# Earth observation satellite

**Who and why**
- A public research agency wants to prove two new land imagers in orbit before it orders a fleet.
- One flight craft a year. Engineers must be able to open an equipment bay without emptying its neighbours.

**Mission**
- 705 km Sun-synchronous orbit: 99 minutes round, up to 36 in shadow, Sun 20 to 35 degrees out of the orbit's plane. One year's life.
- Multispectral imager: swath 30 km, optics good for 10 m in visible light.
- Spectral imager: swath 6.5 km, 30 m at wavelengths up to 2.5 µm.
- Both apertures stay shut until orbit, then open or close within 10 s.
- Orbit upkeep: 75 m/s.

**Power and pointing**
- 330 W average load at 28 V, day and night, from a solar wing that follows the Sun.
- Wing open within 5 minutes of release.
- Wing joint: 200 N m at 1 degree a second, 240 N m at rest, so that it can turn the wing against gravity in tests. A rig may carry the wing's other loads.
- 0.14 N m of control torque about each axis; a 10 degree roll within 60 s.

**Guests**
- Atmospheric camera, 150 x 140 x 140 mm, 4.4 kg, looking down.
- Pulsed plasma thruster.
- Stowed thin-film solar sample, 430 x 120 x 26 mm.
- One wall with carbon-carbon faces, as a material trial.

**Launch**
- At most 650 kg, fuelled.
- Standard 937 clamp-band face, 945.3 mm across.
- Folded: within 1,500 mm of the launcher's axis and 1,650 mm above the separation plane. Beyond a radius of 550 mm it may hang 150 mm below that plane.
- Whole craft: 8 g along, 4 g across. Equipment and folded wing: 15 g any way.
- Nothing may fire before separation.

## Design

## What the orbit and the launcher ask

The wing has 63 minutes of Sun to feed 330 W and to refill what 36 minutes of shadow took. At 80 % battery efficiency that is 330 x (1 + 36/63/0.8) = 566 W. One shadow takes 198 Wh, 14 % of a 28 V, 50 Ah battery.

At 15 g each kilogram pulls with 147 N, so the 56 kg battery loads its wall with 8.2 kN. At 650 kg the whole craft puts 51 kN along and 26 kN across the launcher joint.

## Four choices that fix the layout

| Choice | Loses | Taken |
|---|---|---|
| Bus | Four walls of 1,077 mm, for equal wall area: a wall's frequency, as 1/a² + 1/b², falls by 28 % | Six walls of 718 x 727 mm |
| Wing's lean | Panels along the drive axis: 630 W x cos 35° = 516 W | Canted 30 degrees: at worst 630 x cos 10° = 620 W |
| Wing's length | Two full panels: 500 W | Three panels, the last half covered: 630 W |
| Fuel | Nitrogen at 70 s: 59 kg for 75 m/s | Hydrazine at 215 s: 20 kg; 22 carried |

The drive axis stands square to the orbit's plane. The cant aims the cells near the Sun while the wing turns once an orbit. Both imagers stand on the Earth deck, with radiators mainly on the side away from wing and Sun.

Each wall carries its own equipment and comes off with 18 M5 bolts. Six webs join two ribbed decks, and the launcher ring bolts under the lower one. With the mass centre taken 0.65 m up, the worst of its 24 M8 bolts sees about 5 kN; in A2-70 it yields at 36.6 mm² x 450 MPa = 16 kN.

## A wing that folds onto one wall

The panels are 1,492 x 1,136 x 17 mm. A V-shaped yoke turns 30 degrees, the root 90 and each fold 180. Folded, the farthest panel corner lies 1,342 mm from the launcher's axis.

Each panel hinge line has three springs of 0.29 N m when open, and one damper of 20 N m s/rad. By calculation a fold takes about 46 s. Sprung pins then lock the hinges.

Two tie rods clamp the stack with 18 kN each. Each post bears on a flat ring 76 mm across, bored 66, which opens at about 0.3 kN m; 15 g along the wall gives it about 0.2. Cones between the cups carry shear, so the joint doesn't hang on friction. After release, springs draw the rods into two tubes on the outer panel.

## Turning the wing against its own weight

In orbit the joint needs almost no torque. Ground tests size it: 27 kg of panels x 9.81 x 0.73 m = about 195 N m.

| Element | Asked | Gives |
|---|---|---|
| Stepper, 605 to 1, 68 % efficient | 200 N m moving, 240 at rest | 0.5 x 605 x 0.68 = 206; 0.6 x 605 x 0.68 = 247 |
| Strain wave reducer | 240 / 6.05 = 39.7 N m | 40 N m |
| Two angular contact bearings, 36 mm apart | 670 N m of tilt / 0.036 = 19 kN | 28 kN static each |
| Yoke tubes, wing upright without a rig | about 330 MPa, estimated | about 275 MPa yield: they fail |

The rig therefore stays on whenever the wing is open. The gears mesh over 20 mm and are case-hardened: 200 N m puts 2.8 kN on their teeth.

About 5,300 turns a year rule out a cable that winds up. A slip ring at the hollow shaft's inner end passes the wing's 18.5 A on eight 10 A ways, four out and four back.

## Aiming the whole craft

With the wing out, inertia is roughly 400 kg m². Three wheels, one to an axis, give 0.14 N m each. A 10 degree roll takes 2 x √(0.175 x 400 / 0.14) = 45 s and 3.1 N m s; a wheel stores about 3.9 at 4,300 rpm. Its motor then needs 24.3 V against its own voltage and 2.5 V for its resistance, within 28 V. In shadow the battery's 22 cells give about 26.4 V, which holds the torque to about 4,200 rpm, still enough for the roll.

## Two telescopes, two ways to stay in focus

The multispectral imager (ALI) has a 125 mm aperture: 1.22 x 0.6 µm / 125 mm x 705 km = 4 m. Its 3 degree field sweeps 37 km. Silicon carbide mirrors stand between titanium frames. Focus moves 9 µm a kelvin, so heaters that hold ±2 K use 18 of the ±62 µm available. Aluminium frames would move it about three times as far and use nearly all of that.

The spectral imager (Hyperion) has 120 mm, good for 18 m at 2.5 µm, and 0.62 degrees, or 7.6 km. Its mirrors and frames are all aluminium, so they grow together.

ALI stands on three titanium blades that all give toward one point. The farthest is 570 mm from it: 20 K moves it 0.27 mm and bends it with about 145 MPa.

Geared motors turn the covers at 20 degrees a second. A pin holds each one on its foam seal for launch.

## Fuel

The titanium tank has a 200 mm inner radius and 2.28 mm walls: 2.2 MPa x 200 / (2 x 2.28) = 96 MPa. Bent pipes give as it moves, so only its four struts carry it.

## Making one craft

At one a year no piece repays a mould or die, so most forms come from plate, bar and sheet.

| Pieces | Material | Process and what it asks |
|---|---|---|
| Decks, webs, ring, trays | 6061-T6 | Milled from plate; rounded pocket corners |
| Walls, wing panels | Aluminium skins on honeycomb; one carbon-carbon wall | Cut and bonded; metal inserts at each screw |
| Wheel cans, tracker baffle | 5052-H32 | Spun; round, one thickness |
| Imager shells, deck-box hoods | 5052-H32 | Rolled or bent; split so that they can be formed |
| Gears | 16MnCr5 | Hobbed, case-hardened, seats ground |
| Shafts, flywheels | Stainless 303 | Turned; wheel bearing seats ground |
| ALI frames, tank | Titanium grade 2 | Cut from plate; spun and welded |
| Tie rods | 42CrMo4 | Bought tempered, threaded, dry film |
| Radome, Sun baffle, thruster fairing | PA12 | Nylon powder printing; slots let the last two grow |

Bearings, motors, reducer, release nuts, valves, mirrors, detectors, cells and battery are bought.

## Looms, assembly and service

Looms pass the webs through 60 mm holes. Two switches on the base deck, pressed in through the launcher ring, keep the outputs of release nuts and thrusters dead until separation. An arming plug, fitted last, lets the battery onto the bus.

Tank, pipes and wheels go on the base deck first, then webs, posts and Earth deck. The imagers are built aside. Each wall is wired while open, then closed. The wing then goes on panel by panel, on its rig. To service a bay, its blankets are untaped, its wall unbolted and its loom unplugged. The drive's wall also needs the wing, the upper release nut and the lower release bracket taken off first, and the computer's wall needs the wing open on its rig. The battery's wall needs the star tracker taken off first, and the power trays' wall the tracker's baffle.

## Check against the brief

| Target | Verdict |
|---|---|
| 650 kg | Met: 570 kg |
| Folded room | Met: 1,342 mm radius, 1,454 mm high, 104 mm below the plane |
| Clamp-band face | Met: drawn 945.3 mm across |
| Launch loads | Ring bolts hold and the hold-downs' seats stay shut, by calculation; the rest to be tested |
| 330 W | Missed by calculation: 620 W of cells against 566 would leave 54 W for losses and ageing, but the shunt regulator doesn't convert their 34 V, and at 28 V their 18.2 A give 510 W. A converting regulator must replace it; losses and ageing are then to be tested |
| Wing open in 5 minutes | To be tested |
| Wing joint | Moving: to be tested. At rest: missed by calculation, with 3 % in hand at the motor, but at the reducer only 1 %, before the gears' friction; a loss of 2 % there already asks 39.7 / 0.98 = 40.5 N m of its 40. Before the drive is made, its reducer must be changed for one rated for at least 240 / 6.05 / 0.95 = 42 N m, which lets the gears lose 5 %; whether the motor still starts 240 N m through it is to be tested |
| 0.14 N m; 10 degrees in 60 s | Torque met; 45 s plus settling, to be tested |
| Swaths | Met: 37 and 7.6 km |
| 10 m and 30 m | Apertures suffice; alignment to be tested |
| Covers in 10 s | To be tested: turning takes 5.5 and 6.8 s, which leaves 3.2 s for the slower one's pin puller to warm up and draw; its maker must give that time |
| 75 m/s | Met by calculation: 83 m/s from all 22 kg |
| Guests, separate bays | Met: all four are placed, camera and solar sample at the sizes asked; each bay opens by its own wall |
| Inert before separation | Missed for the covers' pin pullers, which the separation switches don't block; release nuts and thrusters are blocked. Before release, the switches must block the pullers' feeds too |
| One year's life | To be tested |
| One craft a year | Met: no moulds or dies |

Three of these changes aren't in the model yet: it still has the shunt regulator and the 40 N m reducer, and its separation switches still leave the pullers' feeds unblocked.

Some weak spots stay open. There is no spare wheel: the buyer must say whether one failure may end the mission. The boards use commercial parts, whose radiation dose must be worked out. The wing shaft's lip seal rubs in vacuum and must give way to a labyrinth. The plasma thruster's horns are only glued, and need a clamp. The tie rods' sleeves press on their aluminium seats at about the metal's yield, and need wider feet. ALI's detector case may settle near 270 K, and its maker must say whether that is cold enough.

design.py (build123d, millimetres) builds the pieces and their assembly, and ends with product, the parts list, where each made piece names the folder of its shop programs. Its other words: bodies: what moves as one, the first standing still; joins: how the copies of a body hold; joints: a tree, each at 0 in the pose drawn; stops: copies that meet at the end of a range; couples: gears, screws, belts and cables; springs: their two ends; cables: drawn only; order: each copy with the way it comes from, and how far; show: about six seconds of the product at work; stands: false if it is held, hung or bolted down; mounted: what a wall, door or bench holds; yearly: how many are made in a year; spec: the ratings, loads, sizes and flows of such a product; drives: what moves each axis; tools: tool points with their payload; balances: it walks, flies, swims or balances; unit: two parts of one bought reducer or screw; tolerances: datums, sizes and fits that matter, by piece. Part 1 of 7:

FILE: design.py
"""A six-sided bus with its instruments on the Earth deck, and one tracking wing of three panels."""

import math
from functools import cache

from build123d import *


# Bus. Its own X is the wing drive's axis; a wall's X runs along it, Y up and Z outward.
BUS_TURN = -30
WALL_W, WALL_H, WALL_T = 718, 727, 25.4
SKIN, CARBON_SKIN = 0.46, 0.56
INNER = 622  # from the middle to a wall's inner face
CORNER = INNER / math.cos(math.radians(30))
MID_Z, HALF_HEIGHT = 548, 374
DECK_T, DECK_FLOOR, DECK_RIM, DECK_SPOKE = 38.1, 8, 24, 26
DECK_CHORD, DECK_HOOP, POCKET_R = (250, 256), (416, 460), 10  # ribs
TOP_Z, BOTTOM_Z = MID_Z + HALF_HEIGHT, MID_Z - HALF_HEIGHT
ROOM_H = 2 * (HALF_HEIGHT - DECK_T)
WEB_FROM, WEB_TO, WEB_T, WEB_RIM, WEB_RIB_Y, WEB_FLOOR = 270, 680, 19.05, 22, 112, 3
LOOM_R, LOOM_Y, LOOM_HOLE = 570, 225, 60  # where the looms pass the webs
FRAME_BOLT_R, POST_BOLT_Y, POST_SEAT = (320, 600, 693), (-170, 170), 705
EDGE_X, EDGE_Y, EDGE_ROW, EDGE_COLUMN = 340, 349, (-260, -130, 0, 130, 260), (-255, -85, 85, 255)
INSERT_D, INSERT_SUNK, BLIND_L, BOND = 14, 5.5, 18, 0.2
CARBON_BORE = 6  # oversize, so that the aluminium frame can grow and shrink under the carbon wall
POTTING_D = 44  # round the inserts of the heavy units in the light core
RING_H, RING_BOLT_R, RING_FLANGE = 70, 432, 10
# Launcher face: the standard 937 (3712) clamp-band flange, with its ramp, pilot recess and key slot
RING_D, RING_LIP, RING_RAMP, RING_PILOT, RING_KEY = 945.3, 5, 15, (940, 1.3), (9.525, 450, 5)  # the key slot: wide, to the radius, deep
RING_WEB, RING_TOP_BORE, RING_DOWEL = (890, 912.3), 830, (12, 20)
BLANKET_T, BLANKET_R, BLANKET_LAP, BLANKET_END, CORNER_BLANKET_H = 2.5, 10.5, 15, 6, 724
COVER_FILM = 0.3
QUILT, BLANKET_COVER = (0, BLANKET_T - COVER_FILM), (BLANKET_T - COVER_FILM, BLANKET_T)  # from and to, over what they wrap
WINDOW, WINDOW_Y = (484, 428), -58
CARBON_WINDOW, CARBON_WINDOW_Y = (413, 305), -74
ARM_Y, ARM_T, ARM_BOLT_X, ARM_SEAT, ARM_TIP_X, ARM_TIP_Z = 333, 22, (560, 604), 8, 742, 94
ARM_SIDE = [(545, 0), (650, 0), (692, 36), (692, 84), (ARM_TIP_X, 84), (ARM_TIP_X, 104), (682, 104), (545, 14)]
SUN_SENSOR_AT, STUD_CORNERS, STUD_Z = (572, 376), (210, 270), 6
SUN_SENSOR, EARTHING_STUD = (5, 56, (40, 6, 38)), (5, 34, (12, 4, 14))  # thread, stalk, head (across, corner, high)
ZENITH_ANTENNA, NAVIGATION_ANTENNA = (8, 20, (90, 30, 30)), (8, 20, (60, 20, 16))
SWITCH, PLUNGER_D, SWITCH_STROKE = (10, 22, 45), 5, 4  # thread, across, high
BULKHEAD, BULKHEAD_STUD, BULKHEAD_PINS, PLUG_HOLE = (20, 23, 23), 8, 11, 60  # M23 round connector: its two threads, high
HOISTS = [(609, -195), (0, 648), (-561, -324)]  # M10, for swivel rings

# Units on the walls
UNIT_Y, UNIT_FLANGE, GASKET_T = -60, 6.35, 0.5
UNIT_BOLTS = [(x, y) for x in (-215, 215) for y in (-135, -45, 45, 135)]
POWER_BOLTS = UNIT_BOLTS + [(0, -158), (0, 158)]
BATTERY_BOLTS = [(x, y) for x in (-215, 215) for y in range(-135, 136, 54)]
BATTERY, RECORDER, RECORDER_RISE, HEATER = (400, 290, 200), (390, 370, 250), 40, (300, 50, 0.3)
CORRECTOR_BOX, CORRECTOR_BOX_AT = (200, 130, 105), (60, 215)
TRAY, TRAY_WALL, TRAY_FLOOR, TRAY_BOLT, TRAY_LID = (340, 280, 50.8), 6, 6, (158, 128), 3.04
TRAY_BASE, POWER_TRAYS, COMPUTER_TRAYS, CARD_BOSS, CARD_Y = (450, 336), 5, 5, 12, -30
CARD, CARD_HOLES, BOARD_T = (160, 100), (75, 45), 1.6  # Eurocard
CARD_INLET, CARD_CHANNELS, CARD_CONTROLLER, CARD_INPUTS = (-68, 34), (-36, -6, 24, 54), (-10, -34), (44, -36)
POWER_OUTLET, STEPPER_OUTLET, LINK_PLUG = (0, 36), (14, 17), (21, -5)  # from a channel, and from the controller
DSUB, DSUB_BODY, DSUB_FLANGE, DSUB_HOLE = (38.4, 8.4, 7), (41.3, 10.7, 6), (53, 12.5, 1), 23.5  # D-subminiature of 25 ways, MIL-DTL-24308 shell size B
SHELL_C, TRAY_SOCKET_X = 16.5, (-25, -95)  # shell size C, of 37 ways or of 8 heavy ones, is so much longer
TRACKER_AT, TRACKER_TURN, TRACKER, TRACKER_PAD = (-264, 278), 216, (142, 160, 100), 16
TRACKER_FLANGE, TRACKER_FLANGE_BOLT_R, TRACKER_LEAD_HOLE = (140, 5), 64, 32
SHADE, SHADE_T, BAFFLE_R, BAFFLE_H, BAFFLE_T, BAFFLE_BOLT_R = (162, 172), 3.04, (58, 86), 225, 1.21, 44
PLASMA_AT, PLASMA_FLANGE, PLASMA_TURN, PLASMA_REACH = (-180, -64), (155, 114, 7.94), -30, 220
PLASMA_BOX, PLASMA_HEAD, PLASMA_SCREW = (170, 130, 80), (66, 236), (20, 35)
FAIRING_ROWS = [(0, 137, 97), (0.12, 123, 94), (0.4, 106, 90), (0.75, 88, 84), (1, 82, 82)]  # along it, half width, half height
FAIRING_WALL, FAIRING_END = 4, (190, 8)
FAIRING_FOOT, FAIRING_SCREW_WAYS, FAIRING_BUSH = (152, 112, 5), (0, 60, 115, 245, 300), (6.5, 11, 1.5)
ROD_X, ROD_Y, ROD_D, ROD_WALL, ROD_POST_Y, ROD_POST = 74, (-441, 280), 19.05, 1.6, (-338, -85, 168), 17

# Wing
PANEL_L, PANEL_H, PANEL_T, PANEL_SKIN, PANEL_GAP = 1492, 1136, 17, 0.3, 25
AXIS_Z = PANEL_H / 2
ROOT_X, BACK_Y, STATION = 686, -858, 368  # STATION: hinges and hold-downs, above and below the middle
CELL, CELL_GAP, CELL_T, CELL_COLUMNS = (45.5, 48.8), 4, 0.4, 32
OUTER_CELL, OUTER_ROWS, INNER_ROWS = (46, 52), 11, 23
PAD, PAD_T, CUP, SPOOL_D, ROD_BORE, EDGE_BLOCK = (164, 136), 1.52, (42, 38), 24, 12, 30
CATCHER_D, CATCHER_WALL, CATCHER_L, WING_CONNECTOR = 73.025, 1.6, 380, (54, 15, 14)
TERMINAL, TERMINAL_TABS = (28, 146), (-52, 0, 52)
FEED_X, FEED_D, FEED_HEAD = -690, 10, (26, 6)  # where the strings pass to a panel's back
TIE_ROD_L, ROD_THREAD, ROD_ENGAGED, SLEEVE = 366, 30, 12, (12.7, 2.1)
RELEASE_X, RELEASE_L, RELEASE_FLANGE, RELEASE_CONE, RELEASE_BOLT_R = 706, 22, (76, 16), (34, 27, 6), 24
RELEASE_BODY, RELEASE_FOOT, RELEASE_WEB, RELEASE_SIDES = (32, 30), (528, 19), (38, 64), (-38, 29)  # the web: thick, high
RELEASE_ROWS, RELEASE_COLUMNS, RELEASE_DOWEL = (540, 602), (-29, 19), (12, 24)
SEAT_BORE, CONE_D, SNUBBER_PLATE, CRUSH_PAD = 66, 22, (80, 44), (30, 26)
KICK_OFF, KICK_OFF_PIN, KICK_OFF_STROKE, KICK_OFF_R = (12, 28), 6, 4, 25  # a spring plunger: thread, long
LEAF_L, KNUCKLE_R, LEAF_TOP, LEAF_OFF, LIP_TO = 136, 8, 7, 10, 33  # a hinge's axis stands LEAF_OFF off the panel's face
LEAF_FACE, LEAF_FOOT, HEEL_Y = PANEL_GAP / 2, LEAF_OFF + PANEL_T, -LEAF_OFF - PANEL_T / 2
LUG_W, CHEEK, LEAF_SCREWS, ROOT_REACH = 16, (8.5, 20.5), (-58, -32, 32, 58), 34
PIN_D, PIN_L, SHORT_PIN_END, CLIP_Z = 7.938, 134, -24, 64
SPRING_Z, SPRING_L, SPRING_LEG = 21.5, 42, 12
HINGE_SPRING, YOKE_SPRING = (1.8, 21, 135), (2.5, 15, 90)  # wire, turns, degrees of preload: 0.29 and 1 N m with the hinge open
LATCH_D, LATCH_LIFT, DAMPER_D, DAMPER_L, DAMPER_FOOT = 3, 3.5, 20, 30, 3
YOKE_ANGLE, YOKE_TUBE, YOKE_WALL, YOKE_OFF, YOKE_BLOCK = 38, 34.925, 1.6, 14, 42
YOKE_STEP, YOKE_LAND = 12, 2.5  # a fitting's step for its leaves, and the land where its slopes run out beside it
SOCKET_AT, SOCKET_D, SOCKET_DEPTH = (32, 30), 35, 28
CONDUIT_D, CONDUIT_WALL, CONDUIT_X, CONDUIT_BEND, CONDUIT_RUN = 11.112, 0.9, -27, 25, (458, 118, 17)
CONDUIT_CLIP, CONDUIT_CLIP_SCREWS = (70, 24, 15.88), [(4, 0), (24, 0)]
ROOT_HINGE_X, ROOT_HINGE_Y = ROOT_X - ROOT_REACH, BACK_Y + LEAF_OFF
HUB_HINGE_R = (ROOT_HINGE_X - 2 * YOKE_OFF) / math.cos(math.radians(BUS_TURN))
YOKE_L = -ROOT_HINGE_Y + HUB_HINGE_R * math.sin(math.radians(BUS_TURN))
STOWED_X = HUB_HINGE_R + 2 * YOKE_OFF + LEAF_OFF  # the folded wing's back, on the bus
HOLD_DOWN_Y = ROOT_REACH + PANEL_L / 2 - YOKE_L

# Wing drive, along the wall's Z
MODULE, WHEEL_TEETH, PINION_TEETH, BACKLASH, REDUCTION = 1.25, 115, 19, 0.08, 100
CENTRES = MODULE * (WHEEL_TEETH + PINION_TEETH) / 2
CASE, CASE_EAR, CASE_BOSS, CASE_FLOOR, CASE_Z, COVER_Z, BARREL_Z = 164, 57, 104, -34, -64, -76, -74
SEAL_PLATE, SEAL_Z, DRIVE_BOLT, HUB, HUB_Z, HUB_BOLT_R = 150, 37, 62, (160, 166), (48, 60), 36
WHEEL_Z, WHEEL_HOLES, GEAR_BOLT_R, BARREL_D, BARREL_BOLT_R, SLIP_BOLT_R = (-58, -38), (25, 47), 20, 90, 40, 26.5  # the holes: across, on this radius
SHAFT_BEARING, PINION_BEARING, TIP_BEARING, SEAL, SHIM_T = (50, 90, 20), (30, 42, 7), (15, 35, 11), (55, 72, 8), 0.3  # 7210 B, 61806, 6202
SPACER_L, SPACER_BORE, INNER_SHOULDER, PINION_SHOULDER, FLEX_Z = 16, 78, 58, 38, -91
SNAP_RING, SNAP_RING_GROOVE_W, PINION_COLLAR = (29.2, 2.3, 1.5, 3), 1.6, (29.9, 2.5)  # SW 30: groove, wide, thick, gap; the grooved collar: across, long
# Strain wave cup set of size 20. Its circular spline: across, wide; the cup: across, long; its boss: across, bore, thick; the wave generator's hub: across, long
SPLINE, FLEX_CUP, FLEX_BOSS, GENERATOR_HUB, SPLINE_BOLT_R, FLEX_BOLT_R = (70, 7.5), (50.5, 21.3), (32, 16, 4.3), (20.9, 12.2), 31, 12
STEPPER_BODY, STEPPER_ENCODER, STEPPER_SHAFT, STEPPER_HOLE = (42, 60), (30, 12), (5, 24, 0.5), 15.5  # NEMA 17; the shaft: across, long, its flat
SPLINE_Z = FLEX_Z - FLEX_CUP[1]
MOTOR_Z = SPLINE_Z - 22
MOTOR_END = MOTOR_Z - STEPPER_BODY[1] - STEPPER_ENCODER[1]
WEDGE_X, WEDGE_BOLTS, YOKE_STOP_AT = (-4, 19), [(11, y) for y in (-70, -23, 23, 70)], (-48, -38)
COVER_DOWEL, COVER_DOWELS, KEYWAY, HOME_R, HOME_MAGNET = (6, 20), [(-58, -66), (58, 66)], (4, 16), 55, (6, 3)
GEAR_DOWEL, HUB_DOWEL, DRIVING_HOLE = (6, 20), (6, 16), 6.1  # pressed into the wing shaft, they pass on what torque the screws' grip doesn't

# Reaction wheels
WHEEL_D, WHEEL_H, WHEEL_FLANGE, WHEEL_BOLT_R, WHEEL_CAN, CAN_T = 203, 102, 26, 95.25, 172, 1.9
WHEEL_SPIGOT, WHEEL_HUB, BOARD_SEAT, TROUGH_D, TROUGH_FLOOR, FEED_STEM = 35, 60, 78, 160, 6, 12  # the board and its leads lie in the trough
RIM, RIM_Z, SPOKES, BALANCE_HOLES = (168, 144), (51, 76, 81), 6, 24
UPPER_BEARING, LOWER_BEARING, WAVE, WAVE_H, WAVE_ROOM, WAVE_T = (12, 28, 8), (8, 22, 7), (21.6, 17.8), 1.5, 1.2, 0.3
CIRCLIP, CIRCLIP_LUG, CIRCLIP_GROOVE_W = (11.5, 1.8, 1), (3, 1.7), 1.1  # DIN 471, 12 x 1: groove, wide, thick; its lugs: high, hole
RETAINER_Z, RETAINER_T, RETAINER_BOLT_R, RIM_BOLT_R, STATOR_Z = 42, 1.9, 20, 10, 52
WHEEL_BOARD, WHEEL_BOARD_Z, WHEEL_BOARD_BOLT_R, FEED_Z, FEED_WAY = (140, 61), 20, 35, 15, 15
WHEEL_INLET, WHEEL_CONTROLLER, HALL_PLUG, PHASE_WAYS, PHASE_R = (57, 12), (2, -49), (-48, -10), (50, 92, 134), 64
BRACKET, BRACKET_T, BRACKET_AXIS, BRACKET_GUSSET_X = (220, 230, 90), 6.35, 122, 72
BRACKET_BOLTS = [(x, y) for x in (-90, 0, 90) for y in (-28, -78)]

# Propulsion and the units on the base deck
TANK_R, TANK_T, TANK_Z, TANK_RING, VANE = 200, 2.28, 318, 6.35, (25, 0.76)  # 34 litres: 22 kg of hydrazine under nitrogen at 22 bar
STRUT_R, STRUT, STRUT_BOLT, FILL_R, FILL_BEND = 220, (15.875, 88.9), 32, 286, 40
THRUSTER_R, THRUSTER_WAYS, PIPE_D, PIPE_WALL, PIPE_Z, MANIFOLD = 330, (60, 120, 240, 300), 6.35, 0.7, 16, (60, 30)
TEE, TEE_WAYS, LINE_HEATER, TANK_HEATER = (30, 22), (0, 90, 270), (8, 190), (30, 55, 0.3)  # the band: from and to, in degrees; thick
VALVE, OUTLET_REACH, OUTLET_BEND, OUTLET_HEATER, MANIFOLD_BOLT_R = (32, 36), 145, 20, (50, 70), 22  # the heater: from, long
DRAIN_BEND, DRAIN_RISE, LEG_HEATER_Z = 16, 20, 50  # the drain pipe's gooseneck; where the heaters over the fill valves start
TORQUER_L, TORQUER_FEET = 490, (20, WEB_RIB_Y)
GYRO, TRANSPONDER, RECEIVER, MAGNETOMETER = (200, 150, 82), (210, 140, 85), (180, 90, 60), (70, 50, 40)
EXPERIMENT, EXPERIMENT_BOLTS = (120, 430, 26), [(-608, -195), (-608, 195)]

# Earth deck
ALI_X, ALI_H, ALI_FRONT, ALI_REAR, ALI_WAIST = -220, 421, (248, -375, 150), (232, 428, 90), (-62, -28)  # half width, end, radius
SHELL_T, LID_T, LID_LIP, ALI_SKIRT = 1.52, 15.88, 4, BLANKET_T + 1
LID_RIB, ALI_LID_RIBS = 4, (-245, -90, 65, 215)
FLEXURES, FLEXURE, FLEXURE_BOLT = [(0, -290, 0), (-122, 350, 60), (122, 350, 120)], (76, 40, 57), (25, 12)  # all give toward one point under the primary
BLADE, FLEXURE_POCKET = (2.5, 39, 2.286), (90, 54, 17)  # the blade: thick, free length, radius at its roots
PALLET_T, ALI_APERTURE, ALI_APERTURE_Y = 25.4, 125, 295
ALI_SCREWS = [(-180, 0), (-110, 0), (40, 1), (300, 1)]  # along the sides, on the front or the rear shell
ALI_FRAME, ALI_FRAME_X, ALI_FRAME_FEET, ALI_FRAME_T = (-325, 385, 336), 160, (-290, -185, -80, 30, 170, 260), 9.53
ALI_RIBS, HYPERION_RIBS, RIB_W = (-315, -188, -62, 69, 200, 375), (-212, -108, -5, 76), 20  # between a frame's windows
# A cross wall braces a telescope's frames, and lets only the imaging light on into the next room.
# For each: its rib, its height, its window (wide, from, to) and its holes for leads and for clamping it on the mill (x, z, across)
STOP_LEADS, SUPPLY_LEAD, PULLER_LEAD = (124, 126), (20, 145), (-58, 205)
WALL_CLAMPS = [(x, z, 5.5) for x in (-130, 130) for z in (60, 240)]
ALI_WALLS = {"ALI end wall": (ALI_RIBS[0], 270, (220, 50, 220), WALL_CLAMPS),
             "ALI light stop": (ALI_RIBS[2], ALI_FRAME[2], (88, 218, 280), [(*STOP_LEADS, 12), (*SUPPLY_LEAD, 16), *WALL_CLAMPS]),
             "ALI baffle wall": (ALI_RIBS[4], ALI_FRAME[2], (114, 82, 266), [(*STOP_LEADS, 12), *WALL_CLAMPS])}
WALL_EDGE, WALL_LIFT, WINDOW_R, COLLAR_L = 30, 0.5, 20, 80  # a wall's outer screws; its gap over the floor
DETECTOR_HOOD, DETECTOR_HOOD_FLANGE, DETECTOR_HOOD_BORES, DETECTOR_HOOD_SCREW = (78, 90), (96, 3), (64, 69, 74), (33, 28)
SLIT_HOOD = (28, 18, 30)  # across, bore, long
FRAME_HEATER, FRAME_HEATER_Y, PALLET_HEATER_Y = (560, 14, 0.3), 90, -237
WRAP_R = 15  # ALI's blankets bend so into its waist
STRAP, STRAP_T = 14, 0.76  # a seam strap reaches so far to each side
# Heat pipes lead from ALI's focal plane and from Hyperion's cooler to radiators
HEAT_PIPE_D, HEAT_PIPE_BEND, SADDLE, SADDLE_L, PIPE_WAY = 8, 24, (26, 10), (50, 60), 32  # the saddles: wide, thick; long, at the hot and the cold end
BRIDGE_T, BRIDGE_SEAL, IMAGER_RADIATOR_T, SPACER_T, SPACER_D = 9.53, (3, 6), 3.04, 5, {3: 8, 5: 12}  # the seal: wide, thick; the spacers: for each screw
ALI_PIPE_ALONG, ALI_RADIATOR_Y, ALI_RADIATOR_Z = 125, (-225, -70), 30
ALI_BLANKETS = {"ALI left": 0.5, "ALI right": 0.5, "ALI top": 0.35}  # m2
COOLER_SADDLE_AT, HYPERION_PIPE_ALONG, HYPERION_RADIATOR, RADIATOR_BEND, REAR_SCREW_X = (-22, -26), 56, (-205, 85), 25, 70  # the radiator: from this y round to this x
# A telescope's hollow, domed and hollow mirrors are pieces of conics on one axis: for each its radius, its conic constant and its vertex's height.
# The light comes in so far off that axis, which leans by so many degrees; it meets the primary so high up, and has its focus so far behind the tertiary.
ALI_CONICS, ALI_AXIS = [(925, -1.566, 0), (319, -1.09, 260.2), (686, -0.67, 36.1)], (152, 8.3, 58, 522.9)  # f 940, field 3 x 1.2 degrees
ALI_MIRRORS, ALI_FOLD, FOCAL_PLANE, CHIPS = (148, 84, 136, 124), (236, 200), (80, 70), (56, 26)  # the fold: behind the tertiary, the way it sends the light
ALI_BOX, ALI_BOX_Y, BEAM, MIRROR_T, MIRROR_SHIM = (220, 130, 100), -135, (44.45, 19.05), 24, (44, 40, 0.91)
OPTICS_DOWEL, FOOT_DOWEL, FRAME_DOWEL_Y, FOOT_SLOT = (4, 16), (6, 16), -130, 3  # the second foot dowel has so much room in its slot
ALI_HINGE, ALI_BLOCK, CROWN, CROWN_RIM = (22, 152), 278, (10, 20), 30  # the crown: high, degrees of its facets
CROWN_ROOF, CROWN_POCKET, CROWN_POCKETS = 5, (56, 3), [(-134, 76, 184), (86, 69, 209), (146, 72, 166)]  # beside the seal: wide, deep; at x, from y to y
ALI_COVER = [(-160, 32), (190, 32), (210, 60), (210, 180), (110, 256), (-110, 256), (-200, 200), (-200, 70)]
HYPERION_AT, HYPERION, HYPERION_Z, HYPERION_SEAM, HYPERION_R = (487, 97), (226, 474), (96, 382), 80, 16
PEDESTAL_AT, PEDESTAL, PEDESTAL_BOLTS = (506, 52), (168, 395), [(x, y) for x in (-30, 56) for y in (-165, 165)]
BENCH_T, HYPERION_APERTURE, HYPERION_APERTURE_AT, HYPERION_HINGE_TURN = 19.05, 120, (8, -82), 224
HYPERION_SCREWS = [(-190, 0), (40, 0), (115, 1), (195, 1)]
HYPERION_FRAME, HYPERION_FRAME_X, HYPERION_FRAME_FEET = (-222, 86, 248), 80, (-190, -60, 10)
HYPERION_WALLS = {"Hyperion baffle wall": (HYPERION_RIBS[2], HYPERION_FRAME[2], (78, 62, 190), [(*PULLER_LEAD, 6)])}
HYPERION_CONICS, HYPERION_AXIS = [(410, -1.025, 0), (86, -2.03, 168.2), (3000, 0, 21.2)], (-140, -0.9, 56, 97.9)  # f 1310, field 0.62 degrees
HYPERION_MIRRORS, SPECTROMETER, SPECTROMETER_Y, COOLER, BENCH_LEADS = (136, 48, 48), (150, 130, 160), 155, (100, 90, 66), (-46, 16)
HOOD_L, HOOD_R, HOOD_OFF, HOOD_SIDE, HOOD_WALL, HYPERION_BLOCK = 225, 64, 96, 18, 3, 108
HOOD_LUG, HOOD_FOOT = (20, 24), (58, 50)  # the Sun baffle's lug (long, wide), and where its two sliding feet stand
COVER_MOTOR_L, MOTOR_LEAD, GROMMET = 70, 79, (6.5, 3.4, 9)  # the cover motors and their leads
CATCH_AT, CATCH, COVER_SEAL = {"ALI": (-22, 232), "Hyperion": (85, 140)}, (8, 16, 29), (5.5, 4)  # neck, head, long; the seal: wide, thick
PULLER, PULLER_PIN, PULLER_STROKE, PULLER_SCREWS = (40, 24, 16), 5, 5, [(30, -8), (30, 8)]
LATCH_CUP, LATCH_CUP_Z = (25, 27, 29), (-41.5, -40)  # bore, spigot, body; its floor, from the hinge
COVER_AXIS_Z, COVER_T, EAR, HINGE_BLOCK, EAR_GAP = 14, 4, (14, 18), (42, 26), 13
BOX_LEFT, BOX_LEFT_AT, BOX_RIGHT, BOX_RIGHT_AT = (216, 200, 160), (-155, -500), (198, 212, 172), (54, -468)
BOX_BOLTS = {"left": [(x, y) for x in (-45, 45) for y in (-28, 28)], "right": [(x, y) for x in (-24, 66) for y in (-72, -22)]}
BOX_SHEET, BOX_BASE, RADIATOR_T, SOCKETS = 2.28, 19.05, 4.76, [(x, z) for x in (-58, 54) for z in (26, 58, 90, 122)]
POST_AT, POST_D, POST_H, TUBE_WALL, POST_BOLT_R, PLUG_H = (410, -345), 152.4, 486, 3.175, 50, 20
PLATE, PLATE_AT, ARRAY, ARRAY_AT, ARRAY_BOLT, GUSSET = (312, 222, 7.94), (11, -5), (252, 160, 8), (-14, 24), (104, 58), (26, 62, 4.76)
MAST_AT, MAST_D, MAST_H, MAST_BOLT_R, RADOME, RADOME_Z = (402, 429), 114.3, 425, 28, (145, 232), 404
POST_PLUG, MAST_PLUG = (POST_D, 70, POST_BOLT_R), (MAST_D, 24, MAST_BOLT_R)
CORRECTOR, CORRECTOR_AT = (150, 140, 140), (170, 290)
DECK_CABLES, STAND_OFF = [(-200, -45), (470, 160), (-155, -545), (75, -515), POST_AT, CORRECTOR_AT], 60

CAP, BUTTON, GRUB, STUD = "ISO4762", "ISO7380", "ISO4026", "ROD"
# All screws are A2-70, but class 12.9 in the strain wave set, and are set with a thread lock for vacuum; the locking inserts in aluminium are left out
SCREWS = {  # kind, thread, length
    "Post bolt": (CAP, 6, 40), "Frame bolt": (CAP, 6, 40), "Ring bolt": (CAP, 8, 25), "Arm bolt": (CAP, 5, 16), "Release bolt": (CAP, 8, 25),
    "Experiment bolt": (CAP, 5, 16), "Wall bolt": (CAP, 5, 30), "Unit bolt": (CAP, 5, 16), "Power stud": (STUD, 6, 270), "Computer stud": (STUD, 6, 270),
    "Card screw": (CAP, 3, 8), "Tracker bolt": (CAP, 5, 20), "Baffle screw": (CAP, 4, 12), "Plasma bolt": (CAP, 5, 40), "Head screw": (CAP, 5, 16),
    "Rod screw": (BUTTON, 5, 45), "Gear screw": (CAP, 4, 30), "Drive bolt": (CAP, 5, 45), "Cover screw": (CAP, 4, 20), "Slip ring screw": (CAP, 3, 10),
    "Flexspline screw": (CAP, 3, 12), "Spline screw": (CAP, 3, 16), "Stepper screw": (CAP, 3, 8), "Barrel screw": (CAP, 4, 70),
    "Generator set screw": (GRUB, 3, 8), "Hub screw": (CAP, 6, 12), "Wedge screw": (CAP, 5, 14), "Fork screw": (CAP, 4, 16), "Lug screw": (CAP, 4, 16),
    "Retainer screw": (CAP, 3, 8), "Flywheel screw": (CAP, 4, 12), "Wheel board screw": (CAP, 3, 8), "Can screw": (CAP, 3, 8),
    "Wheel bolt": (CAP, 4, 35), "Bracket bolt": (CAP, 5, 14), "Torque rod bolt": (CAP, 5, 14), "Floor bolt": (CAP, 5, 14), "Thruster bolt": (CAP, 4, 12),
    "Manifold bolt": (CAP, 4, 40), "Strut bolt": (CAP, 8, 20), "Tank bolt": (CAP, 8, 20), "Flexure bolt": (CAP, 8, 20), "ALI frame bolt": (CAP, 5, 30), "Hyperion frame bolt": (CAP, 5, 25),
    "ALI beam screw": (CAP, 5, 20), "Hyperion beam screw": (CAP, 5, 20), "Mirror screw": (CAP, 5, 30), "ALI box bolt": (CAP, 5, 16),
    "ALI shell screw": (BUTTON, 3, 8), "Hyperion shell screw": (BUTTON, 3, 8), "Bench bolt": (CAP, 8, 25), "Spectrometer bolt": (CAP, 5, 16),
    "Cooler bolt": (CAP, 5, 20), "Block screw": (CAP, 4, 12), "Motor set screw": (GRUB, 4, 10), "Cover set screw": (GRUB, 4, 6), "Box screw": (BUTTON, 3, 8),
    "Array screw": (CAP, 4, 12), "Helix screw": (CAP, 5, 16), "Instrument bolt": (CAP, 5, 16), "ALI bolt": (CAP, 8, 20), "Hyperion bolt": (CAP, 8, 20),
    "Converter screw": (CAP, 3, 30), "Cap screw": (BUTTON, 3, 6), "Fill valve bolt": (CAP, 4, 12), "Release nut screw": (CAP, 6, 20),
    "Tracker pad screw": (BUTTON, 5, 16), "Fairing screw": (BUTTON, 4, 12), "Damper screw": (CAP, 4, 20), "Conduit clip screw": (CAP, 4, 25),
    "Magnetometer bolt": (CAP, 5, 14), "Catch screw": (CAP, 4, 16), "Cover latch screw": (CAP, 3, 20), "Sun baffle screw": (BUTTON, 4, 12),
    "ALI wall screw": (CAP, 5, 20), "Hyperion wall screw": (CAP, 5, 20), "Detector hood screw": (CAP, 3, 8), "Saddle screw": (CAP, 3, 16),
    "Bridge screw": (BUTTON, 3, 20), "ALI radiator screw": (BUTTON, 3, 16), "Hyperion radiator screw": (BUTTON, 3, 16),
}
PITCH = {3: 0.5, 4: 0.7, 5: 0.8, 6: 1, 8: 1.25, 10: 1.5, 12: 1.75, 20: 1.5, 23: 1}  # the last two are the connectors' fine threads
CLEARANCE = {3: 3.4, 4: 4.5, 5: 5.5, 6: 6.6, 8: 9}
M6_SUNK, M8_SUNK, SLIP = 6.5, 8.5, 0.03  # SLIP: a hole that goes onto a dowel is reamed so much over
HEAD = {3: (5.5, 2.5), 4: (7, 3), 5: (8.5, 4), 6: (10, 5), 8: (13, 6)}  # ISO 4762: across, key
NUT, WASHER = {3: (5.5, 2.4), 6: (10, 5.2), 8: (13, 6.8)}, (16, 8.4, 1.6)  # ISO 4032: across, high; ISO 7089 M8
UP, DOWN = (Align.CENTER, Align.CENTER, Align.MIN), (Align.CENTER, Align.CENTER, Align.MAX)
FLIP, CUT = Rot(180, 0, 0), Mode.SUBTRACT


# Patterns and features


def polar(r, angle):
    return r * math.cos(math.radians(angle)), r * math.sin(math.radians(angle))


def circle_of(r, count, start=0):
    return [polar(r, start + 360 * k / count) for k in range(count)]


def corners(x, y):
    return [(-x, -y), (x, -y), (-x, y), (x, y)]


def moved(spots, by):
    return [(x + by[0], y + by[1]) for x, y in spots]


def on(frame, spots, z=0, down=False):
    """A place for each spot at the height z of a frame, looking up or down."""
    return [frame * Pos(x, y, z) * (FLIP if down else Pos()) for x, y in spots]


def at_height(spots, z, down=False):
    return Locations(*on(Pos(), spots, z, down))


def facing(at, way):
    return Location(Plane(at, z_dir=way))


def spots_of(places):
    return [(p.position.X, p.position.Y) for p in places]


def block(x0, x1, y0, y1, z0, z1, mode=Mode.ADD):
    with Locations((x0, y0, z0)):
        Box(x1 - x0, y1 - y0, z1 - z0, align=Align.MIN, mode=mode)


def boss(d, z0, z1, mode=Mode.ADD):
    with Locations((0, 0, z0)):
        Cylinder(d / 2, z1 - z0, align=UP, mode=mode)


def drilled(d, depth):
    boss(d, -depth, 0, CUT)


def tapped(m, depth):
    """A thread, with its core drilled three pitches deeper."""
    drilled(m, depth)
    drilled(round(m - PITCH[m], 1), depth + 3 * PITCH[m])


def reamed(d, depth):
    """A blind dowel hole, with room for the reamer's chips."""
    drilled(d, depth)
    drilled(d - 0.3, depth + 1)


def counterbored(m, depth, sunk):
    drilled(CLEARANCE[m], depth)
    drilled(HEAD[m][0] + 1, sunk)


def stepped(z, *steps, bore=False, edge=0.5):
    """A turned outline as (d, z), from z on through (diameter, up to) steps, with a lead-in on each edge that stands out."""
    points, way = [], -1 if bore else 1
    for k, (d, end) in enumerate(steps):
        before, after = (steps[j][0] if 0 <= j < len(steps) else d - 9 * way for j in (k - 1, k + 1))
        a, b = (min(edge, (d - other) * way / 4) if d and (d - other) * way > 1 else 0 for other in (before, after))
        points += [(d - 2 * a * way, z)] * (a > 0) + [(d, z + a), (d, end - b)] + [(d - 2 * b * way, end)] * (b > 0)
        z = end
    return points


def half_section(outside, bore=()):
    inside = list(bore) or [(0, outside[0][1]), (0, outside[-1][1])]
    with BuildSketch(Plane.XZ) as section:
        Polygon(*[(d / 2, z) for d, z in [*outside, *inside[::-1]]], align=None)
    return section.sketch


def turned(outside, bore=()):
    revolve(half_section(outside, bore), Axis.Z)


def prism(points, z0, z1, plane=Plane.XY, mode=Mode.ADD):
    with BuildSketch(plane.offset(z0)) as outline:
        Polygon(*points, align=None)
    extrude(outline.sketch, z1 - z0, plane.z_dir, mode=mode)


def slab(w, h, r, z0, z1, at=((0, 0),), mode=Mode.ADD):
    with BuildSketch(Plane.XY.offset(z0)) as outline, Locations(*at):
        RectangleRounded(w, h, r)
    extrude(outline.sketch, z1 - z0, mode=mode)


def bent_line(points):
    """A line through (x, y) and (x, y, radius) corners."""
    with BuildLine() as line:
        last = Vector(points[0][:2])
        for before, corner, after in zip(points, points[1:], points[2:]):
            tip = Vector(corner[:2])
            a, b = ((Vector(p[:2]) - tip).normalized() for p in (before, after))
            reach = corner[2] / math.tan(math.radians(a.get_angle(b) / 2))
            Line(last, tip + a * reach)
            last = tip + b * reach
            TangentArc(tip + a * reach, last, tangent=-a)
        Line(last, points[-1][:2])
    return line.wire()


def strip(points, t, plane=Plane.XY):
    """The section of a bent sheet, from its middle line."""
    middle = bent_line(points)
    with BuildSketch(plane) as section:
        trace(middle.edges(), t)
    return section.sketch


def tube(d, wall, z0, z1):
    boss(d, z0, z1)
    boss(d - 2 * wall, z0, z1, CUT)


BUS = Rot(0, 0, BUS_TURN)
WALL = [BUS * Rot(0, 0, 60 * k) * Location(Plane((INNER, 0, MID_Z), x_dir=(0, 1, 0), z_dir=(1, 0, 0))) for k in range(6)]
WEB = [BUS * Rot(0, 0, 30 + 60 * k) * Pos(0, 0, MID_Z) * Rot(90, 0, 0) for k in range(6)]
DECK, FLOOR, UNDERSIDE = BUS * Pos(0, 0, TOP_Z), BUS * Pos(0, 0, BOTTOM_Z + DECK_T), BUS * Pos(0, 0, BOTTOM_Z)
PLACES = {}  # for each piece, where its copies stand


# Standard parts


@cache
def cap_screw(m, length):
    with BuildPart() as body:
        boss(m, -length, 0)
        turned(stepped(0, (HEAD[m][0], m), edge=0.1 * m))
        prism(circle_of(HEAD[m][1] / math.sqrt(3), 6), 0.45 * m, m, mode=CUT)
    return body.part


@cache
def button_screw(m, length):
    with BuildPart() as body:
        boss(m, -length, 0)
        turned([(1.9 * m, 0), (1.9 * m, 0.1 * m), (1.5 * m, 0.35 * m), (0.85 * m, 0.55 * m)])
        prism(circle_of(0.38 * m, 6), 0.15 * m, m, mode=CUT)
    return body.part


@cache
def set_screw(m, length):
    with BuildPart() as body:
        boss(m, -length, 0)
        prism(circle_of(0.29 * m, 6), -length / 2, 0, mode=CUT)
    return body.part


@cache
def threaded_rod(m, length):
    with BuildPart() as rod:
        boss(m, -length, 0)
    return rod.part


def screw(name):
    kind, m, length = SCREWS[name]
    return {CAP: cap_screw, BUTTON: button_screw, GRUB: set_screw, STUD: threaded_rod}[kind](m, length)


@cache
def make_nut(m):
    across, tall = NUT[m]
    with BuildPart() as nut:
        prism(circle_of(across / math.sqrt(3), 6), 0, tall)
        boss(m, 0, tall, CUT)
    return nut.part


@cache
def make_dowel(d, length):
    with BuildPart() as pin:
        turned(stepped(0, (d, length), edge=0.1 * d))
    return pin.part


@cache
def make_diamond_pin(d, length):
    """A dowel whose upper half bears on two lands only: it leaves its distance from a round one, along Y, free."""
    with BuildPart() as pin:
        add(make_dowel(d, length))
        with BuildSketch(Plane.XY.offset(length / 2)):
            Circle(d)
            Polygon((0.65 * d, 0), (0, 0.4 * d), (-0.65 * d, 0), (0, -0.4 * d), align=None, mode=CUT)
        extrude(amount=length / 2, mode=CUT)
    return pin.part


@cache
def make_stand_off(across, tall):
    """A hexagon with an M3 stud below and an M3 thread above."""
    with BuildPart() as post:
        boss(3, -6, 0)
        prism(circle_of(across / math.sqrt(3), 6), 0, tall)
        boss(3, max(tall - 8, 1), tall, CUT)
    return post.part


@cache
def make_grommet(hole, bore, head):
    with BuildPart() as bush:
        turned(stepped(-1.5, (head, 0), (hole + 0.08, 8), edge=0.3), stepped(-1.5, (bore, 8), bore=True, edge=0.3))
    return bush.part


@cache
def plain_ring(outside, bore, width):
    with BuildPart() as ring:
        tube(outside, (outside - bore) / 2, 0, width)
    return ring.part


def inner_ring(bore, outside, width):
    return plain_ring(bore + 0.32 * (outside - bore), bore, width)


def outer_ring(bore, outside, width):
    return plain_ring(outside, bore + 0.32 * (outside - bore) + 0.6, width)


def feet(size):
    """The four bolts of a boxed unit."""
    return corners(size[0] / 2 + 12, size[1] / 2 - 12)


def lid_sockets(size):
    count = max(size[0] // 90, 1)
    return [(60 * (k - (count - 1) / 2), size[1] / 2 - 14) for k in range(count)]


@cache
def boxed_unit(size, bolts=None, lid_holes=()):
    """A bought unit: a case on a bolting flange, with a row of sockets on its lid."""
    (w, h, tall), bolts = size, bolts or feet(size)
    with BuildPart() as unit:
        slab(2 * max(x for x, _ in bolts) + 20, h, 5, 0, UNIT_FLANGE)
        slab(w, h, 4, 0, tall)
        with at_height(bolts, UNIT_FLANGE):
            drilled(CLEARANCE[5], UNIT_FLANGE)
        if lid_holes:
            with at_height(lid_holes, tall):
                drilled(5, 12)
        else:
            slab(*DSUB[:2], 3, tall, tall + 6, lid_sockets(size))
    return unit.part


def dsub_holes(longer=0):
    return [(s * (DSUB_HOLE + longer / 2), 0) for s in (-1, 1)]


SCREWLOCK = (4.75, 5.8)  # across, high: the plug's jackscrews go into it


@cache
def make_socket(longer=0):
    with BuildPart() as socket:
        slab(DSUB_FLANGE[0] + longer, DSUB_FLANGE[1], 1.5, 0, DSUB_FLANGE[2])
        slab(DSUB_BODY[0] + longer, DSUB_BODY[1], 3, -DSUB_BODY[2], 0)
        slab(DSUB[0] + longer, DSUB[1], 3, 0, DSUB[2])
        with at_height(dsub_holes(longer), DSUB_FLANGE[2]):
            drilled(3.1, DSUB_FLANGE[2])
    return socket.part


@cache
def make_bulkhead_socket():
    thread, coupling, tall = BULKHEAD
    with BuildPart() as socket:
        boss(thread, -BULKHEAD_STUD, 0)
        prism(circle_of(24 / math.sqrt(3), 6), 0, 5)
        boss(coupling, 0, tall)
        boss(coupling - 3, BULKHEAD_PINS, tall, CUT)
    return socket.part


@cache
def make_arming_plug():
    with BuildPart() as plug:
        turned(stepped(BULKHEAD_PINS + 2, (28, 36), (20, 50)))
        boss(BULKHEAD[1], 0, BULKHEAD[2], CUT)
    return plug.part


# Frame

FRAME_BOLTS = [spot for r in FRAME_BOLT_R for spot in circle_of(r, 6, 30)]
ARM_BOLTS = [(x, y) for y in (-ARM_Y, ARM_Y) for x in ARM_BOLT_X]
RING_BOLTS = circle_of(RING_BOLT_R, 24, 7.5)
RING_DOWELS, SWITCHES = circle_of(RING_BOLT_R, 2), circle_of(sum(RING_WEB) / 4, 2, 45)
RELEASE_BOLTS = [(x, HOLD_DOWN_Y + y) for x in RELEASE_ROWS for y in RELEASE_COLUMNS]
RELEASE_DOWELS, RELEASE_Y = [(x, HOLD_DOWN_Y + sum(RELEASE_COLUMNS) / 2) for x in RELEASE_ROWS], [HOLD_DOWN_Y + y for y in RELEASE_SIDES]
ZENITH_AT, NAVIGATION_AT, EXPERIMENT_LEAD = polar(150, 210), polar(150, 30), (-510, 150)
UMBILICAL_AT, ARMING_AT, RELEASE_SOCKETS = (-350, 0), (388, 411), [(565, 225), (500, 345)]
BASE_SOCKETS = [UMBILICAL_AT, RELEASE_SOCKETS[0], ARMING_AT]
STRUTS = [Rot(0, 0, 15 + 90 * k) * Pos(STRUT_R, 0) for k in range(4)]
STRUT_BOLTS = spots_of(strut * Pos(0, s * STRUT_BOLT) for strut in STRUTS for s in (-1, 1))
SERVICE = [Rot(0, 0, way) * Pos(FILL_R, 0) for way in (180, TEE_WAYS[0])]  # the valves for nitrogen and for hydrazine
THRUSTERS = [Rot(0, 0, way) * Pos(THRUSTER_R, 0) for way in THRUSTER_WAYS]
THRUSTER_BOLTS, MANIFOLD_BOLTS = [(0, -24), (0, 24)], circle_of(MANIFOLD_BOLT_R, 2)
FLAT_WHEEL = Pos(490, -135) * Rot(0, 0, 15)
BRACKETS = [Pos(490, 110) * Rot(0, 0, 180), Pos(290, -385) * Rot(0, 0, 90)]
FLOOR_TORQUERS = [Pos(-555, 0), Pos(272, 352) * Rot(0, 0, 90)]
FLOOR_UNITS = {"Gyro package": (GYRO, Rot(0, 0, 30) * Pos(0, 525)), "Transponder": (TRANSPONDER, Rot(0, 0, 150) * Pos(0, 525)),
               "Navigation receiver": (RECEIVER, Rot(0, 0, -30) * Pos(-75, 548))}
MAGNETOMETER_AT = Rot(0, 0, 30) * Pos(0, 529)  # under the Earth deck, 650 and more from the torque rods
UNIT_FEET = [p for size, place in FLOOR_UNITS.values() for p in on(place, feet(size))]
TORQUER_BOLTS = corners(*TORQUER_FEET)
WHEEL_BOLTS = circle_of(WHEEL_BOLT_R, 6)
FLEXURE_PLACES = [Pos(x, y) * Rot(0, 0, turn) for x, y, turn in FLEXURES]
FLEXURE_BOLTS = spots_of(p for flexure in FLEXURE_PLACES for p in on(flexure, corners(*FLEXURE_BOLT)))
CORRECTOR_BOLTS = corners(40, 30)
IMAGER_BOLTS = {"ALI": moved(FLEXURE_BOLTS, (ALI_X, 0)), "Hyperion": moved(PEDESTAL_BOLTS, PEDESTAL_AT)}
INSTRUMENT_BOLTS = {"left box": moved(BOX_BOLTS["left"], BOX_LEFT_AT), "right box": moved(BOX_BOLTS["right"], BOX_RIGHT_AT),
                    "post": moved(circle_of(POST_BOLT_R, 4, 15), POST_AT), "mast": moved(circle_of(MAST_BOLT_R, 4, 15), MAST_AT),
                    "corrector": moved(CORRECTOR_BOLTS, CORRECTOR_AT)}

def deck_pockets(pad=False):
    """The pockets of one bay. pad: the metal stays under a release bracket."""
    with BuildSketch(Plane.XY) as bay:
        apex, edge = DECK_SPOKE, INNER - DECK_RIM
        half = (edge - apex) * math.tan(math.radians(30))
        Polygon((apex, 0), (edge, -half), (edge, half), align=None)
        with Locations((sum(DECK_CHORD) / 2, 0)):
            Rectangle(DECK_CHORD[1] - DECK_CHORD[0], WALL_W, mode=CUT)
        Circle(DECK_HOOP[1], mode=CUT)
        with BuildSketch():
            Polygon((apex, 0), (edge, -half), (edge, half), align=None)
            Circle(DECK_HOOP[0], mode=Mode.INTERSECT)
            with Locations((sum(DECK_CHORD) / 2, 0)):
                Rectangle(DECK_CHORD[1] - DECK_CHORD[0], WALL_W, mode=CUT)
        if pad:
            with Locations((RELEASE_FOOT[0] - 8, RELEASE_Y[0] - 8)):
                Rectangle(INNER, INNER, align=Align.MIN, mode=CUT)
        fillet(bay.vertices(), POCKET_R)
    return bay.faces()


def deck_plate(bolt_z):
    """A ribbed hexagon, flat on top, tapped round its edge for the walls."""
    prism([p for k in range(6) for p in spots_of(Rot(0, 0, 30 + 60 * k) * Pos(CORNER - 3, s * 3 * math.sqrt(3)) for s in (-1, 1))], 0, DECK_T)
    extrude([Rot(0, 0, 60 * k) * face for k in range(6) for face in deck_pockets(k == 0)], DECK_T - DECK_FLOOR, (0, 0, 1), mode=CUT)
    with Locations(*[Rot(0, 0, 60 * k) * facing((INNER, y, bolt_z), (1, 0, 0)) for k in range(6) for y in EDGE_ROW]):
        tapped(5, 12)


@cache
def make_base_deck():
    with BuildPart() as deck:
        deck_plate(HALF_HEIGHT - EDGE_Y)
        with at_height(FRAME_BOLTS, 0, True):
            counterbored(6, DECK_T, 10)
        with at_height([*RING_BOLTS, ZENITH_AT, NAVIGATION_AT], 0, True):
            tapped(8, 18)
        with at_height(RING_DOWELS, 0, True):
            drilled(RING_DOWEL[0], RING_DOWEL[1] - RING_FLANGE)
        with at_height(ARM_BOLTS + EXPERIMENT_BOLTS + corners(*SUN_SENSOR_AT), 0, True):
            tapped(5, 12)
        with at_height(RELEASE_BOLTS, 0, True):
            tapped(8, 17)
        with at_height(RELEASE_DOWELS, 0, True):
            reamed(RELEASE_DOWEL[0], RELEASE_DOWEL[1] / 2)
        with at_height(SWITCHES, DECK_T):
            tapped(SWITCH[0], 16)
        for m, spots in ((SWITCH[0], SWITCHES), (8, [ZENITH_AT, NAVIGATION_AT]), (5, corners(*SUN_SENSOR_AT))):  # plungers and leads pass the threads' cores
            with at_height(spots, DECK_T):
                drilled(round(m - PITCH[m], 1), DECK_T)
        with at_height([EXPERIMENT_LEAD], DECK_T):
            drilled(6.5, 12)
        with at_height(BASE_SOCKETS, DECK_T):
            drilled(BULKHEAD[0], DECK_FLOOR)
        with at_height(STRUT_BOLTS, DECK_T):
            drilled(CLEARANCE[8], DECK_T)
        with at_height(spots_of(THRUSTERS + SERVICE), DECK_T):
            drilled(32, DECK_T)
        with at_height(MANIFOLD_BOLTS + spots_of(on(FLAT_WHEEL, WHEEL_BOLTS) + [p for t in THRUSTERS + SERVICE for p in on(t, THRUSTER_BOLTS)]), DECK_T):
            tapped(4, 12)
        with at_height(spots_of(UNIT_FEET + [p for b in BRACKETS for p in on(b, BRACKET_BOLTS)] + [p for t in FLOOR_TORQUERS for p in on(t, TORQUER_BOLTS)]), DECK_T):
            tapped(5, 12)
        with Locations(*[Rot(0, 0, way) * facing((CORNER - 3, 0, STUD_Z), (1, 0, 0)) for way in STUD_CORNERS]):
            tapped(5, 10)
    return deck.part


@cache
def make_earth_deck():
    with BuildPart() as deck:
        deck_plate(DECK_T - HALF_HEIGHT + EDGE_Y)
        with at_height(FRAME_BOLTS, DECK_T):
            counterbored(6, DECK_T, 10)
        for m, depth, spots in ((5, 12, ARM_BOLTS + spots_of(on(MAGNETOMETER_AT, feet(MAGNETOMETER)))), (8, 17, RELEASE_BOLTS), (10, 20, HOISTS)):
            with at_height(spots, DECK_T):
                tapped(m, depth)
        with at_height(RELEASE_DOWELS, DECK_T):
            reamed(RELEASE_DOWEL[0], RELEASE_DOWEL[1] / 2)
        for m, bolts in ((5, INSTRUMENT_BOLTS), (8, IMAGER_BOLTS)):
            with at_height([spot for spots in bolts.values() for spot in spots], DECK_T):
                drilled(CLEARANCE[m], DECK_T)
        for d, spots in ((PLUG_HOLE, DECK_CABLES), (MAST_PLUG[1], [MAST_AT]), (BULKHEAD[0], RELEASE_SOCKETS[1:])):
            with at_height(spots, DECK_T):
                drilled(d, DECK_T)
    return deck.part


POST_SECTION = [(CORNER, 0), (CORNER - 20, 20 * math.sqrt(3)), (WEB_TO, 20 * math.sqrt(3)), (WEB_TO, -20 * math.sqrt(3)), (CORNER - 20, -20 * math.sqrt(3))]


@cache
def make_corner_post():
    with BuildPart() as post:
        prism(POST_SECTION, -ROOM_H / 2, ROOM_H / 2)
        with Locations(*[Rot(0, 0, 30 * s) * facing((INNER, -s * EDGE_X, z), (1, 0, 0)) for s in (-1, 1) for z in EDGE_COLUMN]):
            tapped(5, 12)
        with Locations(*[facing((FRAME_BOLT_R[-1], 0, s * ROOM_H / 2), (0, 0, s)) for s in (-1, 1)]):
            tapped(6, 14)
        with Locations(*[facing((CORNER, 0, z), (1, 0, 0)) for z in POST_BOLT_Y]):
            counterbored(6, CORNER - WEB_TO, CORNER - POST_SEAT)
    return post.part


WEB_TORQUER = Pos(335, 0, -WEB_T / 2) * FLIP


@cache
def make_radial_web():
    middle, top = (WEB_FROM + WEB_TO) / 2, ROOM_H / 2 - WEB_RIM
    with BuildPart() as web:
        block(WEB_FROM, WEB_TO, -ROOM_H / 2, ROOM_H / 2, -WEB_T / 2, WEB_T / 2)
        for y0, y1 in ((-top, -WEB_RIB_Y - 6), (-WEB_RIB_Y + 6, WEB_RIB_Y - 6), (WEB_RIB_Y + 6, top)):
            for x0, x1 in ((WEB_FROM + 8, middle - 3), (middle + 3, WEB_TO - WEB_RIM)):
                slab(x1 - x0, y1 - y0, POCKET_R, WEB_FLOOR - WEB_T / 2, WEB_T / 2, [((x0 + x1) / 2, (y0 + y1) / 2)], CUT)
        with Locations((LOOM_R, LOOM_Y), (LOOM_R, -LOOM_Y)):
            boss(LOOM_HOLE, -WEB_T, WEB_T, CUT)
        with Locations(*[facing((r, s * ROOM_H / 2, 0), (0, s, 0)) for r in FRAME_BOLT_R[:2] for s in (-1, 1)]):
            tapped(6, 14)
        with Locations(*[facing((WEB_TO, y, 0), (1, 0, 0)) for y in POST_BOLT_Y]):
            tapped(6, 17)
        with Locations(*on(WEB_TORQUER, TORQUER_BOLTS)):
            tapped(5, 12)
    return web.part


RAMP_TOP = RING_LIP + (RING_D - RING_WEB[1]) / 2 * math.tan(math.radians(RING_RAMP))


@cache
def make_launcher_ring():
    width, reach, deep = RING_KEY
    with BuildPart() as ring:
        turned([(RING_D, 0), (RING_D, RING_LIP), (RING_WEB[1], RAMP_TOP), (RING_WEB[1], RING_H)],
               stepped(0, RING_PILOT, (RING_WEB[0], RING_H - RING_FLANGE), (RING_TOP_BORE, RING_H), bore=True, edge=0))
        with BuildSketch():
            SlotCenterPoint((0, RING_WEB[0] / 2 - width), (0, reach), width)
        extrude(amount=deep, mode=CUT)
        for d, spots in ((CLEARANCE[8], RING_BOLTS), (RING_DOWEL[0], RING_DOWELS)):
            with at_height(spots, RING_H):
                drilled(d, RING_FLANGE)
        with at_height(SWITCHES, RING_H):
            drilled(PLUNGER_D + 2, RING_H / 2)
            drilled(PLUNGER_D + 0.5, RING_H)
    return ring.part


@cache
def make_separation_switch():
    m, d, tall = SWITCH
    with BuildPart() as switch:
        boss(m, -14, 0)
        prism(circle_of(d / 2, 6), 0, 8)
        boss(d, 8, tall)
        boss(PLUNGER_D + 0.1, -14, 20, CUT)
    return switch.part


@cache
def make_switch_plunger():  # it runs in the ring's web, and the launcher's flange pushes it in
    with BuildPart() as plunger:
        turned(stepped(RING_PILOT[1] - RING_H - DECK_T - SWITCH_STROKE, (PLUNGER_D, 10), edge=1))
    return plunger.part


@cache
def make_snubber_arm():
    with BuildPart() as arm:
        with BuildSketch(Plane.XZ) as side:
            Polygon(*ARM_SIDE, align=None)
            fillet(side.vertices().sort_by_distance((*ARM_SIDE[3], 0))[0], 7)
        extrude(amount=ARM_T / 2, both=True)
        with at_height([(x, 0) for x in ARM_BOLT_X], 60):
            counterbored(5, 60, 60 - ARM_SEAT)
        with Locations(facing((ARM_TIP_X, 0, ARM_TIP_Z), (1, 0, 0))):
            drilled(8, 14)
    return arm.part


SNUBBER_L = STOWED_X - PAD_T - ARM_TIP_X
SNUBBER_PAD = [(7, -12), (7.95, -11.5), (7.95, 0), (19, 0), (19, 5), (9, 10), (9, SNUBBER_L - 1), (7, SNUBBER_L)]


@cache
def make_snubber_pad():
    with BuildPart() as pad:
        turned(SNUBBER_PAD)
    return pad.part


RELEASE_SCREWS, RELEASE_LEAD = circle_of(RELEASE_BOLT_R, 6, 30), (0, 12)


def release_seat(side):
    """Where a release nut stands on its bracket. side: 1 over the Earth deck, -1 under the base deck."""
    z = AXIS_Z + side * STATION - (TOP_Z if side > 0 else BOTTOM_Z)
    return Location(Plane((RELEASE_X, HOLD_DOWN_Y, z), x_dir=(0, side, 0), z_dir=(1, 0, 0)))


@cache
def make_release_bracket(side):  # the folded wing twists it on the deck with 510 N m, which its two pins bear alone
    (start, t), (web, tall), seat = RELEASE_FOOT, RELEASE_WEB, release_seat(side)
    with BuildPart() as bracket:
        block(start, RELEASE_X, *RELEASE_Y, *sorted((0, side * t)))
        block(RELEASE_X - web, RELEASE_X, *RELEASE_Y, seat.position.Z - tall / 2, seat.position.Z + tall / 2)
        with Locations(seat):
            drilled(RELEASE_BODY[0] + 0.5, RELEASE_BODY[1] + 1)
        with Locations(*on(seat, RELEASE_SCREWS)):
            tapped(6, 13)
        with Locations(*on(seat, [RELEASE_LEAD])):
            drilled(5.5, web)
        with at_height(RELEASE_BOLTS, side * t, side < 0):
            counterbored(8, t, M8_SUNK)
        with at_height(RELEASE_DOWELS, side * t, side < 0):
            drilled(RELEASE_DOWEL[0] + SLIP, t)
    return bracket.part


@cache
def make_release_nut():
    (d, t), (wide, narrow, tall), (body, long) = RELEASE_FLANGE, RELEASE_CONE, RELEASE_BODY
    with BuildPart() as nut:
        turned([(body - 1, -long), (body, 0.5 - long), (body, 0), (d, 0), (d, t), (wide, t), (narrow, t + tall)])
        with at_height([(0, 0)], RELEASE_L):
            drilled(8, 16)
        with at_height(RELEASE_SCREWS, t):
            counterbored(6, t, M6_SUNK)
    return nut.part


@cache
def stud_unit(m, stalk, size):
    """A bought head on a stalk, with a stud that screws into the deck."""
    with BuildPart() as unit:
        boss(m, -10, 0)
        boss(2 * m - 1, 0, stalk)
        slab(size[0], size[0], size[1], stalk, stalk + size[2])
    return unit.part


@cache
def make_experiment():
    with BuildPart() as unit:
        block(-616, -616 + EXPERIMENT[0], -EXPERIMENT[1] / 2, EXPERIMENT[1] / 2, -EXPERIMENT[2], 0)
        with at_height(EXPERIMENT_BOLTS, -EXPERIMENT[2], True):
            counterbored(5, EXPERIMENT[2], EXPERIMENT[2] - 6)
    return unit.part


ARMS = [DECK * Pos(0, y) for y in (-ARM_Y, ARM_Y)] + [UNDERSIDE * Pos(0, y) * FLIP for y in (-ARM_Y, ARM_Y)]
RELEASES = [DECK * release_seat(1), UNDERSIDE * release_seat(-1)]
PLACES |= {
    "Base deck": [UNDERSIDE], "Earth deck": [DECK * Pos(0, 0, -DECK_T)], "Radial web": WEB,
    "Corner post": [web * Rot(-90, 0, 0) for web in WEB],
    "Post bolt": [web * facing((POST_SEAT, y, 0), (1, 0, 0)) for web in WEB for y in POST_BOLT_Y],
    "Frame bolt": on(UNDERSIDE, FRAME_BOLTS, 10, True) + on(DECK, FRAME_BOLTS, -10),
    "Launcher ring": [UNDERSIDE * Pos(0, 0, -RING_H)], "Ring bolt": on(UNDERSIDE, RING_BOLTS, -RING_FLANGE, True),
    "Upper snubber arm": ARMS[:2], "Lower snubber arm": ARMS[2:],
    "Arm bolt": [p for arm in ARMS for p in on(arm, [(x, 0) for x in ARM_BOLT_X], ARM_SEAT)],
    "Snubber pad": [arm * facing((ARM_TIP_X, 0, ARM_TIP_Z), (1, 0, 0)) for arm in ARMS],
    "Release bracket": [DECK], "Lower release bracket": [UNDERSIDE], "Release nut": RELEASES,
    "Release bolt": on(DECK, RELEASE_BOLTS, RELEASE_FOOT[1] - M8_SUNK) + on(UNDERSIDE, RELEASE_BOLTS, M8_SUNK - RELEASE_FOOT[1], True),
    **{name: [frame * Pos(*spot) * turn * Pos(0, 0, -RELEASE_DOWEL[1] / 2) * Rot(0, 0, 90) for frame, turn in ((DECK, Pos()), (UNDERSIDE, FLIP))]
       for name, spot in zip(("Release dowel", "Release diamond pin"), RELEASE_DOWELS)},
    "Release nut screw": [p for seat in RELEASES for p in on(seat, RELEASE_SCREWS, RELEASE_FLANGE[1] - M6_SUNK)],
    "Sun sensor": on(UNDERSIDE, corners(*SUN_SENSOR_AT), 0, True), "Zenith antenna": on(UNDERSIDE, [ZENITH_AT], 0, True),
    "Navigation antenna": on(UNDERSIDE, [NAVIGATION_AT], 0, True), "Ring dowel": on(UNDERSIDE, RING_DOWELS, -RING_FLANGE),
    "Separation switch": on(FLOOR, SWITCHES), "Switch plunger": on(FLOOR, SWITCHES),
    "Bulkhead socket": on(FLOOR, BASE_SOCKETS[:2], -DECK_FLOOR, True) + on(DECK, RELEASE_SOCKETS[1:]),
    **dict.fromkeys(("Arming socket", "Arming plug"), on(FLOOR, [ARMING_AT], -DECK_FLOOR, True)),
    "Earthing stud": [UNDERSIDE * Rot(0, 0, way) * facing((CORNER - 3, 0, STUD_Z), (1, 0, 0)) for way in STUD_CORNERS],
    "Solar experiment": [UNDERSIDE], "Experiment bolt": on(UNDERSIDE, EXPERIMENT_BOLTS, -6, True),
}


# Walls and blankets

EDGE_HOLES = [(x, s * EDGE_Y) for s in (-1, 1) for x in EDGE_ROW] + [(s * EDGE_X, y) for s in (-1, 1) for y in EDGE_COLUMN]
DRIVE_AT = (0, AXIS_Z - MID_Z)
